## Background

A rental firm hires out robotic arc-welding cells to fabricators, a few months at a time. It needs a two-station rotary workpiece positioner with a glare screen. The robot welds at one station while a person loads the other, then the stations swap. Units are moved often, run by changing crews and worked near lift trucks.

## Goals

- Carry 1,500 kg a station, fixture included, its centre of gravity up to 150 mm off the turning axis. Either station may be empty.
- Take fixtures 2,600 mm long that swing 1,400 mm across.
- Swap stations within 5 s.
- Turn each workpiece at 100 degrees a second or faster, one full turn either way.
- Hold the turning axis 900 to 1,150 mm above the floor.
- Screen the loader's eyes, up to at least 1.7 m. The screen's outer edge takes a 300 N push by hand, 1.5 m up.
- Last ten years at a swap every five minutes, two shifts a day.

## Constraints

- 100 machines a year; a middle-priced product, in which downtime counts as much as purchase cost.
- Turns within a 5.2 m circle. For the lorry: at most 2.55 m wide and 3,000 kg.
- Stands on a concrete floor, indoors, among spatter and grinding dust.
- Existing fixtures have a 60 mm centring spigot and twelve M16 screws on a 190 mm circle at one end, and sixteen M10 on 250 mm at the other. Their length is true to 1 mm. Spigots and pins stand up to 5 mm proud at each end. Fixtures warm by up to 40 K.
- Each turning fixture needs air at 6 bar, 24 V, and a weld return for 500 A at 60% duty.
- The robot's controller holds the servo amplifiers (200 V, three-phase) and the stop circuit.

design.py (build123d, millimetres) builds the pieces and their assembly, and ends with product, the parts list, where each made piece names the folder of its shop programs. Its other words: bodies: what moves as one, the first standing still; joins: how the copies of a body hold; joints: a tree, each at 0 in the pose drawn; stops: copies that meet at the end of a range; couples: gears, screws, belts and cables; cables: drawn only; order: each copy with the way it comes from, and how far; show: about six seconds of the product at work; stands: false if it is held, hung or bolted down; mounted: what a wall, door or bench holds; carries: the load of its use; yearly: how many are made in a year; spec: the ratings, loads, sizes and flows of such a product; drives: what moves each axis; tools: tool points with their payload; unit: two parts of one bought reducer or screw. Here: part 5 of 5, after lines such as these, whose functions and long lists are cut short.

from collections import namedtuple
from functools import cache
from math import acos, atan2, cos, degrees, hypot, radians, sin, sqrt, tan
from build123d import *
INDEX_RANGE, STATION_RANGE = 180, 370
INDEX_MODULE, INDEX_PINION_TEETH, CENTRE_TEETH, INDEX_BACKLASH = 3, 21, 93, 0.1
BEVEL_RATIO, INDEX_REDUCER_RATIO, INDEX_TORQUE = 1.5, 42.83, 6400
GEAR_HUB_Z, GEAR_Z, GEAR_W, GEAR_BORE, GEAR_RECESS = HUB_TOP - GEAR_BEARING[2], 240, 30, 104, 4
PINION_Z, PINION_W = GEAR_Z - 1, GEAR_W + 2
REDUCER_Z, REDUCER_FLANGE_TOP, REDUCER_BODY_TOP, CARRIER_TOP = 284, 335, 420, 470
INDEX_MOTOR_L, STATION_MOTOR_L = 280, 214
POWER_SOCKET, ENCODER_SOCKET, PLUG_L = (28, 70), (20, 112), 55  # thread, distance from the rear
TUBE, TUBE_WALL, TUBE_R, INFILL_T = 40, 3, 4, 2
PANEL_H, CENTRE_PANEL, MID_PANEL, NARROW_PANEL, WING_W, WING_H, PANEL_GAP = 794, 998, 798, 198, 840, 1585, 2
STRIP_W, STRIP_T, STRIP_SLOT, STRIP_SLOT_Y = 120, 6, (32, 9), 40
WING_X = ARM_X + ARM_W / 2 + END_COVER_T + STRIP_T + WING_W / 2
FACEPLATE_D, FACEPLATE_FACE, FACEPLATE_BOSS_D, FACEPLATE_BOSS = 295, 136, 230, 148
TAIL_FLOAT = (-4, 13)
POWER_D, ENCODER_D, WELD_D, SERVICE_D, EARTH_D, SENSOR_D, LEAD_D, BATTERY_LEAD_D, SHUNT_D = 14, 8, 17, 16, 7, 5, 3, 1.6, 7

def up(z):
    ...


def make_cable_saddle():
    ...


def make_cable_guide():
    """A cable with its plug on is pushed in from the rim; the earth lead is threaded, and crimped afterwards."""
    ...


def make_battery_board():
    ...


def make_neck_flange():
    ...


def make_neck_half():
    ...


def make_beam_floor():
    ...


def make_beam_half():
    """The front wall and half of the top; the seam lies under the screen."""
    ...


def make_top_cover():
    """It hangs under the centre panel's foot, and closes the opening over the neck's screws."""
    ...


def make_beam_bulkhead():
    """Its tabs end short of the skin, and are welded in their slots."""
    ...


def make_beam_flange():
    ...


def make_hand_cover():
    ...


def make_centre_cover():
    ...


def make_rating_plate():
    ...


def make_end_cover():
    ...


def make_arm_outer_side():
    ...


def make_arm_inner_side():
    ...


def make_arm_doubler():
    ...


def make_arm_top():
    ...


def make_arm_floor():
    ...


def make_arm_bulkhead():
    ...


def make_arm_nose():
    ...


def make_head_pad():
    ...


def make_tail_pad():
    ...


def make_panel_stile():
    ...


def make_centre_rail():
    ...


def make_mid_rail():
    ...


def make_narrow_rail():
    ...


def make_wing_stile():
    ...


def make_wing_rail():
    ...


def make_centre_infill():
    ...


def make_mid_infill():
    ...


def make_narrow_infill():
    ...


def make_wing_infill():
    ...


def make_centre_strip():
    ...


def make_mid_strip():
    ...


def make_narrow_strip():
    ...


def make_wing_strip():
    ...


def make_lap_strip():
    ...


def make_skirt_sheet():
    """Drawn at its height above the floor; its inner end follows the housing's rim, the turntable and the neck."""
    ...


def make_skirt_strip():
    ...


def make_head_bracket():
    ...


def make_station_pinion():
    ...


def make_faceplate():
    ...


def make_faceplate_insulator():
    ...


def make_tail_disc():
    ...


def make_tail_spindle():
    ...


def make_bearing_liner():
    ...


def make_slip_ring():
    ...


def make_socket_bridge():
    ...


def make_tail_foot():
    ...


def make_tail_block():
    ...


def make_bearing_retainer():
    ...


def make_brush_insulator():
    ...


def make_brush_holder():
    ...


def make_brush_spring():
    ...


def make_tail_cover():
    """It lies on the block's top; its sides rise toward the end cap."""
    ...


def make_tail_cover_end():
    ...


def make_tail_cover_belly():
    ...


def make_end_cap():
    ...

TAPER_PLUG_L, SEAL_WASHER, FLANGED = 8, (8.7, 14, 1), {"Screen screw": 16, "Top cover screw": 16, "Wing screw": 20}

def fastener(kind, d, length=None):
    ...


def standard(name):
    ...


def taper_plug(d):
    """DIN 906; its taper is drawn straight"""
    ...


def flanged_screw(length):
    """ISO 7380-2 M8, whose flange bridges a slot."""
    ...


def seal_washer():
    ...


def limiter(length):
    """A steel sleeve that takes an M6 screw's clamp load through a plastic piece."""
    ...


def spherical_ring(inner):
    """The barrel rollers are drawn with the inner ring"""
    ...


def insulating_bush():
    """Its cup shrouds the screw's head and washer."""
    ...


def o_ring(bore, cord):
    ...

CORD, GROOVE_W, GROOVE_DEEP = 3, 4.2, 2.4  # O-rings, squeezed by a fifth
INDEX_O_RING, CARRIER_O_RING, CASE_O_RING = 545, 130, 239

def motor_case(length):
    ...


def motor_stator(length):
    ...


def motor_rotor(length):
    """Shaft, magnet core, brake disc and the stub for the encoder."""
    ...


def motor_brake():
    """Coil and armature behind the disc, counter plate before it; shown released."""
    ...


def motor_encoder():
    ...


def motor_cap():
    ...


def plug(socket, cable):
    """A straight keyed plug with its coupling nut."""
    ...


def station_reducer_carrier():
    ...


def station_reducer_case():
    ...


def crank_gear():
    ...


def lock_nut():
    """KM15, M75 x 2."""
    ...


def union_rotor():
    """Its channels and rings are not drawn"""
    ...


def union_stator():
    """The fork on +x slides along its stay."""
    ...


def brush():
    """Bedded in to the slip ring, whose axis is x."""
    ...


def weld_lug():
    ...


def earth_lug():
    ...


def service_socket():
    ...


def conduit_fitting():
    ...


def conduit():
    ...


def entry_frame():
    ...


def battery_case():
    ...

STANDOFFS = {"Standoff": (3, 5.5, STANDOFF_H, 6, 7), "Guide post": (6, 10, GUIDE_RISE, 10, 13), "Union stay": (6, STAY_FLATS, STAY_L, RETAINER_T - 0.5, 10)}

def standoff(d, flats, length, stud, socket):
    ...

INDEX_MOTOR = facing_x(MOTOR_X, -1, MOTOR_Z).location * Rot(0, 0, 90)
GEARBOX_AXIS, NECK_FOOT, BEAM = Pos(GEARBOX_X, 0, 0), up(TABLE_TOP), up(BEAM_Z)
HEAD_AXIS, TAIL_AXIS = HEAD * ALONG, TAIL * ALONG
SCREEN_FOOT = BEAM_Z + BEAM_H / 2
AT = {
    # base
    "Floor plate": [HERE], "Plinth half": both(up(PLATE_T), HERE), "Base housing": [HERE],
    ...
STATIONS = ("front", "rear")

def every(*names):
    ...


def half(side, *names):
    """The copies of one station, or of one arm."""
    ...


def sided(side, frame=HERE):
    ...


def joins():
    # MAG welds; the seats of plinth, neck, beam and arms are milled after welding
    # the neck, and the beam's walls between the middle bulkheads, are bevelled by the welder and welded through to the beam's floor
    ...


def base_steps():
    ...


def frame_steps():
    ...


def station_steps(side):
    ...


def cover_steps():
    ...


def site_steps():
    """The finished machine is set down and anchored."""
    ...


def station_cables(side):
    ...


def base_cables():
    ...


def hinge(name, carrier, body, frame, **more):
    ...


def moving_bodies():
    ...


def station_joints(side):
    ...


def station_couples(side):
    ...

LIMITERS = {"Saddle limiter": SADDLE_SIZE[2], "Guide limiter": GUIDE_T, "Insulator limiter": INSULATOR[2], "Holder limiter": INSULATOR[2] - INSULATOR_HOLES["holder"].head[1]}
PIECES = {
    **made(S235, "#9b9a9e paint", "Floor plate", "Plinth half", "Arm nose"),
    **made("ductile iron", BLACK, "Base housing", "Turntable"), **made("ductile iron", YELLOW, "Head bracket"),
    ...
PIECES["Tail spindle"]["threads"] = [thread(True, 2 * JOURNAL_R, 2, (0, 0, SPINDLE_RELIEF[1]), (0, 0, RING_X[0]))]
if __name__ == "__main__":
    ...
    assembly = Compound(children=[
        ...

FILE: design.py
        *[at * battery_case() for at in AT["Battery case"]],  # Battery case
        *[at * standoff(*STANDOFFS["Standoff"]) for at in AT["Standoff"]],  # Standoff
        *[at * make_battery_board() for at in AT["Battery board"]],  # Battery board
        *[at * standard("Board screw") for at in AT["Board screw"]],  # Board screw
        *[at * make_cable_saddle() for at in AT["Cable saddle"]],  # Cable saddle
        *[at * limiter(LIMITERS["Saddle limiter"]) for at in AT["Saddle limiter"]],  # Saddle limiter
        *[at * standard("Saddle screw") for at in AT["Saddle screw"]],  # Saddle screw
        *[at * earth_lug() for at in AT["Earth lug"]],  # Earth lug
        *[at * standard("Earth screw") for at in AT["Earth screw"]],  # Earth screw
        *[at * make_neck_flange() for at in AT["Neck flange"]],  # Neck flange
        *[at * make_neck_half() for at in AT["Neck half"]],  # Neck half
        *[at * standard("Neck dowel") for at in AT["Neck dowel"]],  # Neck dowel
        *[at * standard("Neck screw") for at in AT["Neck screw"]],  # Neck screw
        *[at * standoff(*STANDOFFS["Guide post"]) for at in AT["Guide post"]],  # Guide post
        *[at * make_cable_guide() for at in AT["Cable guide"]],  # Cable guide
        *[at * limiter(LIMITERS["Guide limiter"]) for at in AT["Guide limiter"]],  # Guide limiter
        *[at * standard("Guide screw") for at in AT["Guide screw"]],  # Guide screw
        *[at * make_beam_floor() for at in AT["Beam floor"]],  # Beam floor
        *[at * make_beam_half() for at in AT["Beam half"]],  # Beam half
        *[at * make_beam_bulkhead() for at in AT["Beam bulkhead"]],  # Beam bulkhead
        *[at * make_beam_flange() for at in AT["Beam flange"]],  # Beam flange
        *[at * standard("Arm dowel") for at in AT["Arm dowel"]],  # Arm dowel
        *[at * make_hand_cover() for at in AT["Hand cover"]],  # Hand cover
        *[at * make_centre_cover() for at in AT["Centre cover"]],  # Centre cover
        *[at * make_rating_plate() for at in AT["Rating plate"]],  # Rating plate
        *[at * standard("Beam cover screw") for at in AT["Beam cover screw"]],  # Beam cover screw
        *[at * make_arm_outer_side() for at in AT["Arm outer side"]],  # Arm outer side
        *[at * make_arm_inner_side() for at in AT["Arm inner side"]],  # Arm inner side
        *[at * make_arm_doubler() for at in AT["Arm doubler"]],  # Arm doubler
        *[at * make_arm_top() for at in AT["Arm top"]],  # Arm top
        *[at * make_arm_floor() for at in AT["Arm floor"]],  # Arm floor
        *[at * make_arm_bulkhead() for at in AT["Arm bulkhead"]],  # Arm bulkhead
        *[at * make_arm_nose() for at in AT["Arm nose"]],  # Arm nose
        *[at * make_head_pad() for at in AT["Head pad"]],  # Head pad
        *[at * make_tail_pad() for at in AT["Tail pad"]],  # Tail pad
        *[at * standard("Arm screw") for at in AT["Arm screw"]],  # Arm screw
        *[at * make_end_cover() for at in AT["End cover"]],  # End cover
        *[at * standard("Arm cover screw") for at in AT["Arm cover screw"]],  # Arm cover screw
        *[at * entry_frame() for at in AT["Entry frame"]],  # Entry frame
        *[at * standard("Entry screw") for at in AT["Entry screw"]],  # Entry screw
        *[at * conduit_fitting() for at in AT["Arm fitting"]],  # Arm fitting
        *[at * standard("Arm fitting screw") for at in AT["Arm fitting screw"]],  # Arm fitting screw
        *[at * make_panel_stile() for at in AT["Panel stile"]],  # Panel stile
        *[at * make_wing_stile() for at in AT["Wing stile"]],  # Wing stile
        *[at * make_centre_rail() for at in AT["Centre rail"]],  # Centre rail
        *[at * make_mid_rail() for at in AT["Mid rail"]],  # Mid rail
        *[at * make_narrow_rail() for at in AT["Narrow rail"]],  # Narrow rail
        *[at * make_wing_rail() for at in AT["Wing rail"]],  # Wing rail
        *[at * make_centre_infill() for at in AT["Centre infill"]],  # Centre infill
        *[at * make_mid_infill() for at in AT["Mid infill"]],  # Mid infill
        *[at * make_narrow_infill() for at in AT["Narrow infill"]],  # Narrow infill
        *[at * make_wing_infill() for at in AT["Wing infill"]],  # Wing infill
        *[at * make_centre_strip() for at in AT["Centre strip"]],  # Centre strip
        *[at * make_mid_strip() for at in AT["Mid strip"]],  # Mid strip
        *[at * make_narrow_strip() for at in AT["Narrow strip"]],  # Narrow strip
        *[at * make_wing_strip() for at in AT["Wing strip"]],  # Wing strip
        *[at * make_lap_strip() for at in AT["Lap strip"]],  # Lap strip
        *[at * make_skirt_sheet() for at in AT["Skirt sheet"]],  # Skirt sheet
        *[at * make_skirt_strip() for at in AT["Skirt strip"]],  # Skirt strip
        *[at * standard("Skirt screw") for at in AT["Skirt screw"]],  # Skirt screw
        *[at * make_top_cover() for at in AT["Top cover"]],  # Top cover
        *[at * flanged_screw(FLANGED["Top cover screw"]) for at in AT["Top cover screw"]],  # Top cover screw
        *[at * flanged_screw(FLANGED["Screen screw"]) for at in AT["Screen screw"]],  # Screen screw
        *[at * flanged_screw(FLANGED["Wing screw"]) for at in AT["Wing screw"]],  # Wing screw
        *[at * make_head_bracket() for at in AT["Head bracket"]],  # Head bracket
        *[at * standard("Bracket dowel") for at in AT["Bracket dowel"]],  # Bracket dowel
        *[at * standard("Bracket washer") for at in AT["Bracket washer"]],  # Bracket washer
        *[at * standard("Bracket screw") for at in AT["Bracket screw"]],  # Bracket screw
        *[at * station_reducer_carrier() for at in AT["Station reducer carrier"]],  # Station reducer carrier
        *[at * station_reducer_case() for at in AT["Station reducer case"]],  # Station reducer case
        *[at * make_station_pinion() for at in AT["Station pinion"]],  # Station pinion
        *[at * make_faceplate() for at in AT["Faceplate"]],  # Faceplate
        *[at * make_faceplate_insulator() for at in AT["Faceplate insulator"]],  # Faceplate insulator
        *[at * insulating_bush() for at in AT["Insulating bush"]],  # Insulating bush
        *[at * fastener("ISO7089", 10) for at in AT["Faceplate washer"]],  # Faceplate washer
        *[at * crank_gear() for at in AT["Crank gear"]],  # Crank gear
        *[at * standard("Carrier screw") for at in AT["Carrier screw"]],  # Carrier screw
        *[at * o_ring(CARRIER_O_RING, CORD) for at in AT["Carrier O-ring"]],  # Carrier O-ring
        *[at * o_ring(CASE_O_RING, CORD) for at in AT["Case O-ring"]],  # Case O-ring
        *[at * motor_case(STATION_MOTOR_L) for at in AT["Station motor"]],  # Station motor
        *[at * motor_stator(STATION_MOTOR_L) for at in AT["Station stator"]],  # Station stator
        *[at * motor_rotor(STATION_MOTOR_L) for at in AT["Station rotor"]],  # Station rotor
        *[at * motor_brake() for at in AT["Station brake"]],  # Station brake
        *[at * motor_encoder() for at in AT["Station encoder"]],  # Station encoder
        *[at * motor_cap() for at in AT["Station motor cap"]],  # Station motor cap
        *[at * standard("Station motor screw") for at in AT["Station motor screw"]],  # Station motor screw
        *[at * seal_washer() for at in AT["Seal washer"]],  # Seal washer
        *[at * standard("Station pinion screw") for at in AT["Station pinion screw"]],  # Station pinion screw
        *[at * standard("Faceplate screw") for at in AT["Faceplate screw"]],  # Faceplate screw
        *[at * taper_plug(10) for at in AT["Grease plug"]],  # Grease plug
        *[at * plug(POWER_SOCKET, POWER_D) for at in AT["Power plug"]],  # Power plug
        *[at * plug(ENCODER_SOCKET, ENCODER_D) for at in AT["Encoder plug"]],  # Encoder plug
        *[at * make_tail_foot() for at in AT["Tail foot"]],  # Tail foot
        *[at * make_tail_block() for at in AT["Tail block"]],  # Tail block
        *[at * make_tail_cover() for at in AT["Tail cover"]],  # Tail cover
        *[at * make_tail_spindle() for at in AT["Tail spindle"]],  # Tail spindle
        *[at * make_tail_disc() for at in AT["Tail disc"]],  # Tail disc
        *[at * standard("Tail foot screw") for at in AT["Tail foot screw"]],  # Tail foot screw
        *[at * standard("Tail foot dowel") for at in AT["Tail foot dowel"]],  # Tail foot dowel
        *[at * standard("Block screw") for at in AT["Block screw"]],  # Block screw
        *[at * standard("Block dowel") for at in AT["Block dowel"]],  # Block dowel
        *[at * spherical_ring(True) for at in AT["Tail bearing inner"]],  # Tail bearing inner
        *[at * spherical_ring(False) for at in AT["Tail bearing outer"]],  # Tail bearing outer
        *[at * make_bearing_liner() for at in AT["Bearing liner"]],  # Bearing liner
        *[at * make_bearing_retainer() for at in AT["Bearing retainer"]],  # Bearing retainer
        *[at * standard("Retainer screw") for at in AT["Retainer screw"]],  # Retainer screw
        *[at * lock_nut() for at in AT["Lock nut"]],  # Lock nut
        *[at * make_slip_ring() for at in AT["Slip ring"]],  # Slip ring
        *[at * union_rotor() for at in AT["Union rotor"]],  # Union rotor
        *[at * union_stator() for at in AT["Union stator"]],  # Union stator
        *[at * standard("Union screw") for at in AT["Union screw"]],  # Union screw
        *[at * standoff(*STANDOFFS["Union stay"]) for at in AT["Union stay"]],  # Union stay
        *[at * standard("Disc screw") for at in AT["Disc screw"]],  # Disc screw
        *[at * make_socket_bridge() for at in AT["Socket bridge"]],  # Socket bridge
        *[at * standard("Bridge screw") for at in AT["Bridge screw"]],  # Bridge screw
        *[at * service_socket() for at in AT["Service socket"]],  # Service socket
        *[at * standard("Service screw") for at in AT["Service screw"]],  # Service screw
        *[at * make_brush_insulator() for at in AT["Brush insulator"]],  # Brush insulator
        *[at * limiter(LIMITERS["Insulator limiter"]) for at in AT["Insulator limiter"]],  # Insulator limiter
        *[at * standard("Insulator screw") for at in AT["Insulator screw"]],  # Insulator screw
        *[at * make_brush_holder() for at in AT["Brush holder"]],  # Brush holder
        *[at * limiter(LIMITERS["Holder limiter"]) for at in AT["Holder limiter"]],  # Holder limiter
        *[at * standard("Holder screw") for at in AT["Holder screw"]],  # Holder screw
        *[at * make_brush_spring() for at in AT["Brush spring"]],  # Brush spring
        *[at * brush() for at in AT["Brush"]],  # Brush
        *[at * weld_lug() for at in AT["Weld lug"]],  # Weld lug
        *[at * standard("Terminal screw") for at in AT["Terminal screw"]],  # Terminal screw
        *[at * make_tail_cover_end() for at in AT["Tail cover end"]],  # Tail cover end
        *[at * make_tail_cover_belly() for at in AT["Tail cover belly"]],  # Tail cover belly
        *[at * standard("Tail cover screw") for at in AT["Tail cover screw"]],  # Tail cover screw
        *[at * make_end_cap() for at in AT["End cap"]],  # End cap
        *[at * standard("End cap screw") for at in AT["End cap screw"]],  # End cap screw
        *[at * conduit_fitting() for at in AT["Cap fitting"]],  # Cap fitting
        *[at * standard("Cap fitting screw") for at in AT["Cap fitting screw"]],  # Cap fitting screw
        *[at * conduit() for at in AT["Conduit"]],  # Conduit
    ])

product = {
    "name": "Two-station H-frame welding positioner, 1500 kg a side",
    "yearly": 100,
    "pieces": PIECES,
    "bodies": {"base": ["Floor plate-1"], **moving_bodies()},
    "joins": joins(),
    "joints": [
        hinge("index", "base", "frame", up(REDUCER_FLANGE_TOP), range=[0, INDEX_RANGE]),
        hinge("centre gear", "base", "centre gear", up(GEAR_Z)),
        hinge("index pinion", "base", "index pinion", GEARBOX_AXIS * up(PINION_Z - 15)),
        hinge("index rotor", "base", "index rotor", INDEX_MOTOR * up(-10)),
        *station_joints(0), *station_joints(1)],
    "stops": [
        {"joint": f"{name} float", "at": end, "between": [f"Tail bearing outer-{side + 1}", liner]}
        for side, name in enumerate(STATIONS) for end, liner in zip(TAIL_FLOAT, half(side, "Bearing liner"))],
    "couples": [
        {"follows": "centre gear", "drive": "index", "ratio": INDEX_REDUCER_RATIO, "between": ["Index reducer input-1", "Index reducer carrier-1"], "unit": True},
        {"follows": "index pinion", "drive": "centre gear", "ratio": -CENTRE_TEETH / INDEX_PINION_TEETH, "between": ["Index pinion-1", "Centre gear-1"]},
        {"follows": "index rotor", "drive": "index pinion", "ratio": BEVEL_RATIO, "between": ["Gearbox input-1", "Gearbox output-1"], "unit": True},
        *station_couples(0), *station_couples(1)],
    # Loaded, up to 7880 kg m2 turn about the index axis: ramps of 1.4 s to 60 deg/s ask 5890 N m, and the swap takes 4.4 s. A station holds 1500 kg 186 off its axis.
    # Index: 30 N m x 284.5 (1.5 x 93 / 21 x 42.83) x 0.75 is 6400, and twice that at the peak. Stations: 22 N m x 156 x 0.8 is 2740; the controller limits the peak to 2.5 times.
    # An overrun at full speed brings 4.3 kJ to a buffer, two degrees past the range; the drive's peak alone, 39 kN there, doesn't set it.
    "drives": [
        {"joint": "index", "by": ["Index motor-1", "Index rotor-1"], "rated": INDEX_TORQUE, "peak": 2 * INDEX_TORQUE, "speed": 60, "brake": True},
        *[{"joint": f"{name} station", "by": [f"Station motor-{k}", f"Station rotor-{k}"], "rated": 2740, "peak": 6850, "speed": 120, "brake": True} for k, name in enumerate(STATIONS, 1)]],
    "tools": [{"on": f"Faceplate-{side + 1}", "at": list((sided(side, HEAD_AXIS) * up(FACEPLATE_BOSS)).position), "payload_kg": 1500} for side in (0, 1)],
    "carries": [{"on": half(side, "Faceplate", "Tail disc"), "newtons": 14700} for side in (0, 1)],
    # Supplies, all from the robot's controller, which holds the amplifiers and the two-channel stop circuit; a stop takes the torque off and drops the brakes.
    # 200 V three-phase, 20 A rated and 70 A peak: one amplifier to each motor, by power sockets 1 to 3 and the cables "index power", "front power" and "rear power" (4 x 4 mm2).
    # 24 V, 1.5 A: the controller's brake output to each brake, by the brake pair in the same sockets and cables.
    # 5 V, 0.3 A, and serial data: each amplifier to its encoder, by signal sockets 1 to 3 and the cables "index encoder", "front encoder" and "rear encoder".
    # 6 V, under 1 mA: battery case to board plug J1; plugs J2 to J4 to the backup pins of the three signal sockets.
    # 24 V, 20 mA: the two position sensors to the controller's safe inputs, by signal socket 1 and the cables "sensor 1" and "sensor 2".
    # 24 V, 2 A, and air at 6 bar for each fixture: the service inlet and the cables "front service" and "rear service" to the rotary unions, and a lead from each to the socket behind the disc.
    # Weld return, 500 A: disc, spindle, slip ring, brushes, their shunts and the holder, then "front weld" or "rear weld" (95 mm2) to its socket.
    # Faceplate, tail bearing, brush holder and union are insulated from the frame, so that this is the weld current's only way.
    # Earth, 16 mm2: the earth pin of power socket 1 to a stud of its own on the floor plate, and "earth" from a second stud to the frame; each motor has its cable's fourth core.
    "cables": base_cables() + station_cables(0) + station_cables(1),
    "order": base_steps() + frame_steps() + station_steps(0) + station_steps(1) + cover_steps() + site_steps(),
    "show": [
        {"move": {"front station": 180, "front tailstock": 180}, "seconds": 2.3},
        {"move": {"index": INDEX_RANGE, "front station": 0, "front tailstock": 0}, "seconds": 4.4},
        {"move": {"rear station": 180, "rear tailstock": 180}, "seconds": 2.3}],
    "stands": False,
    "mounted": every("Floor plate", "Anchor rod"),  # the anchors' length in the concrete is left off
    "spec": {
        "grams": 2560000,
        "size": [2 * WING_X + WING_W, None, SCREEN_FOOT + STRIP_T + PANEL_H], "volts": 200,
        "loads": [
            {"joint": "index", "newton_metres": INDEX_TORQUE}, *[{"joint": f"{name} station", "newton_metres": 2740} for name in STATIONS],
            {"on": "Wing stile-3", "newtons": 300, "way": [0, 1, 0], "at": [WING_X + (WING_W - TUBE) / 2, -TUBE / 2, 1500]}]}}  # a push by hand
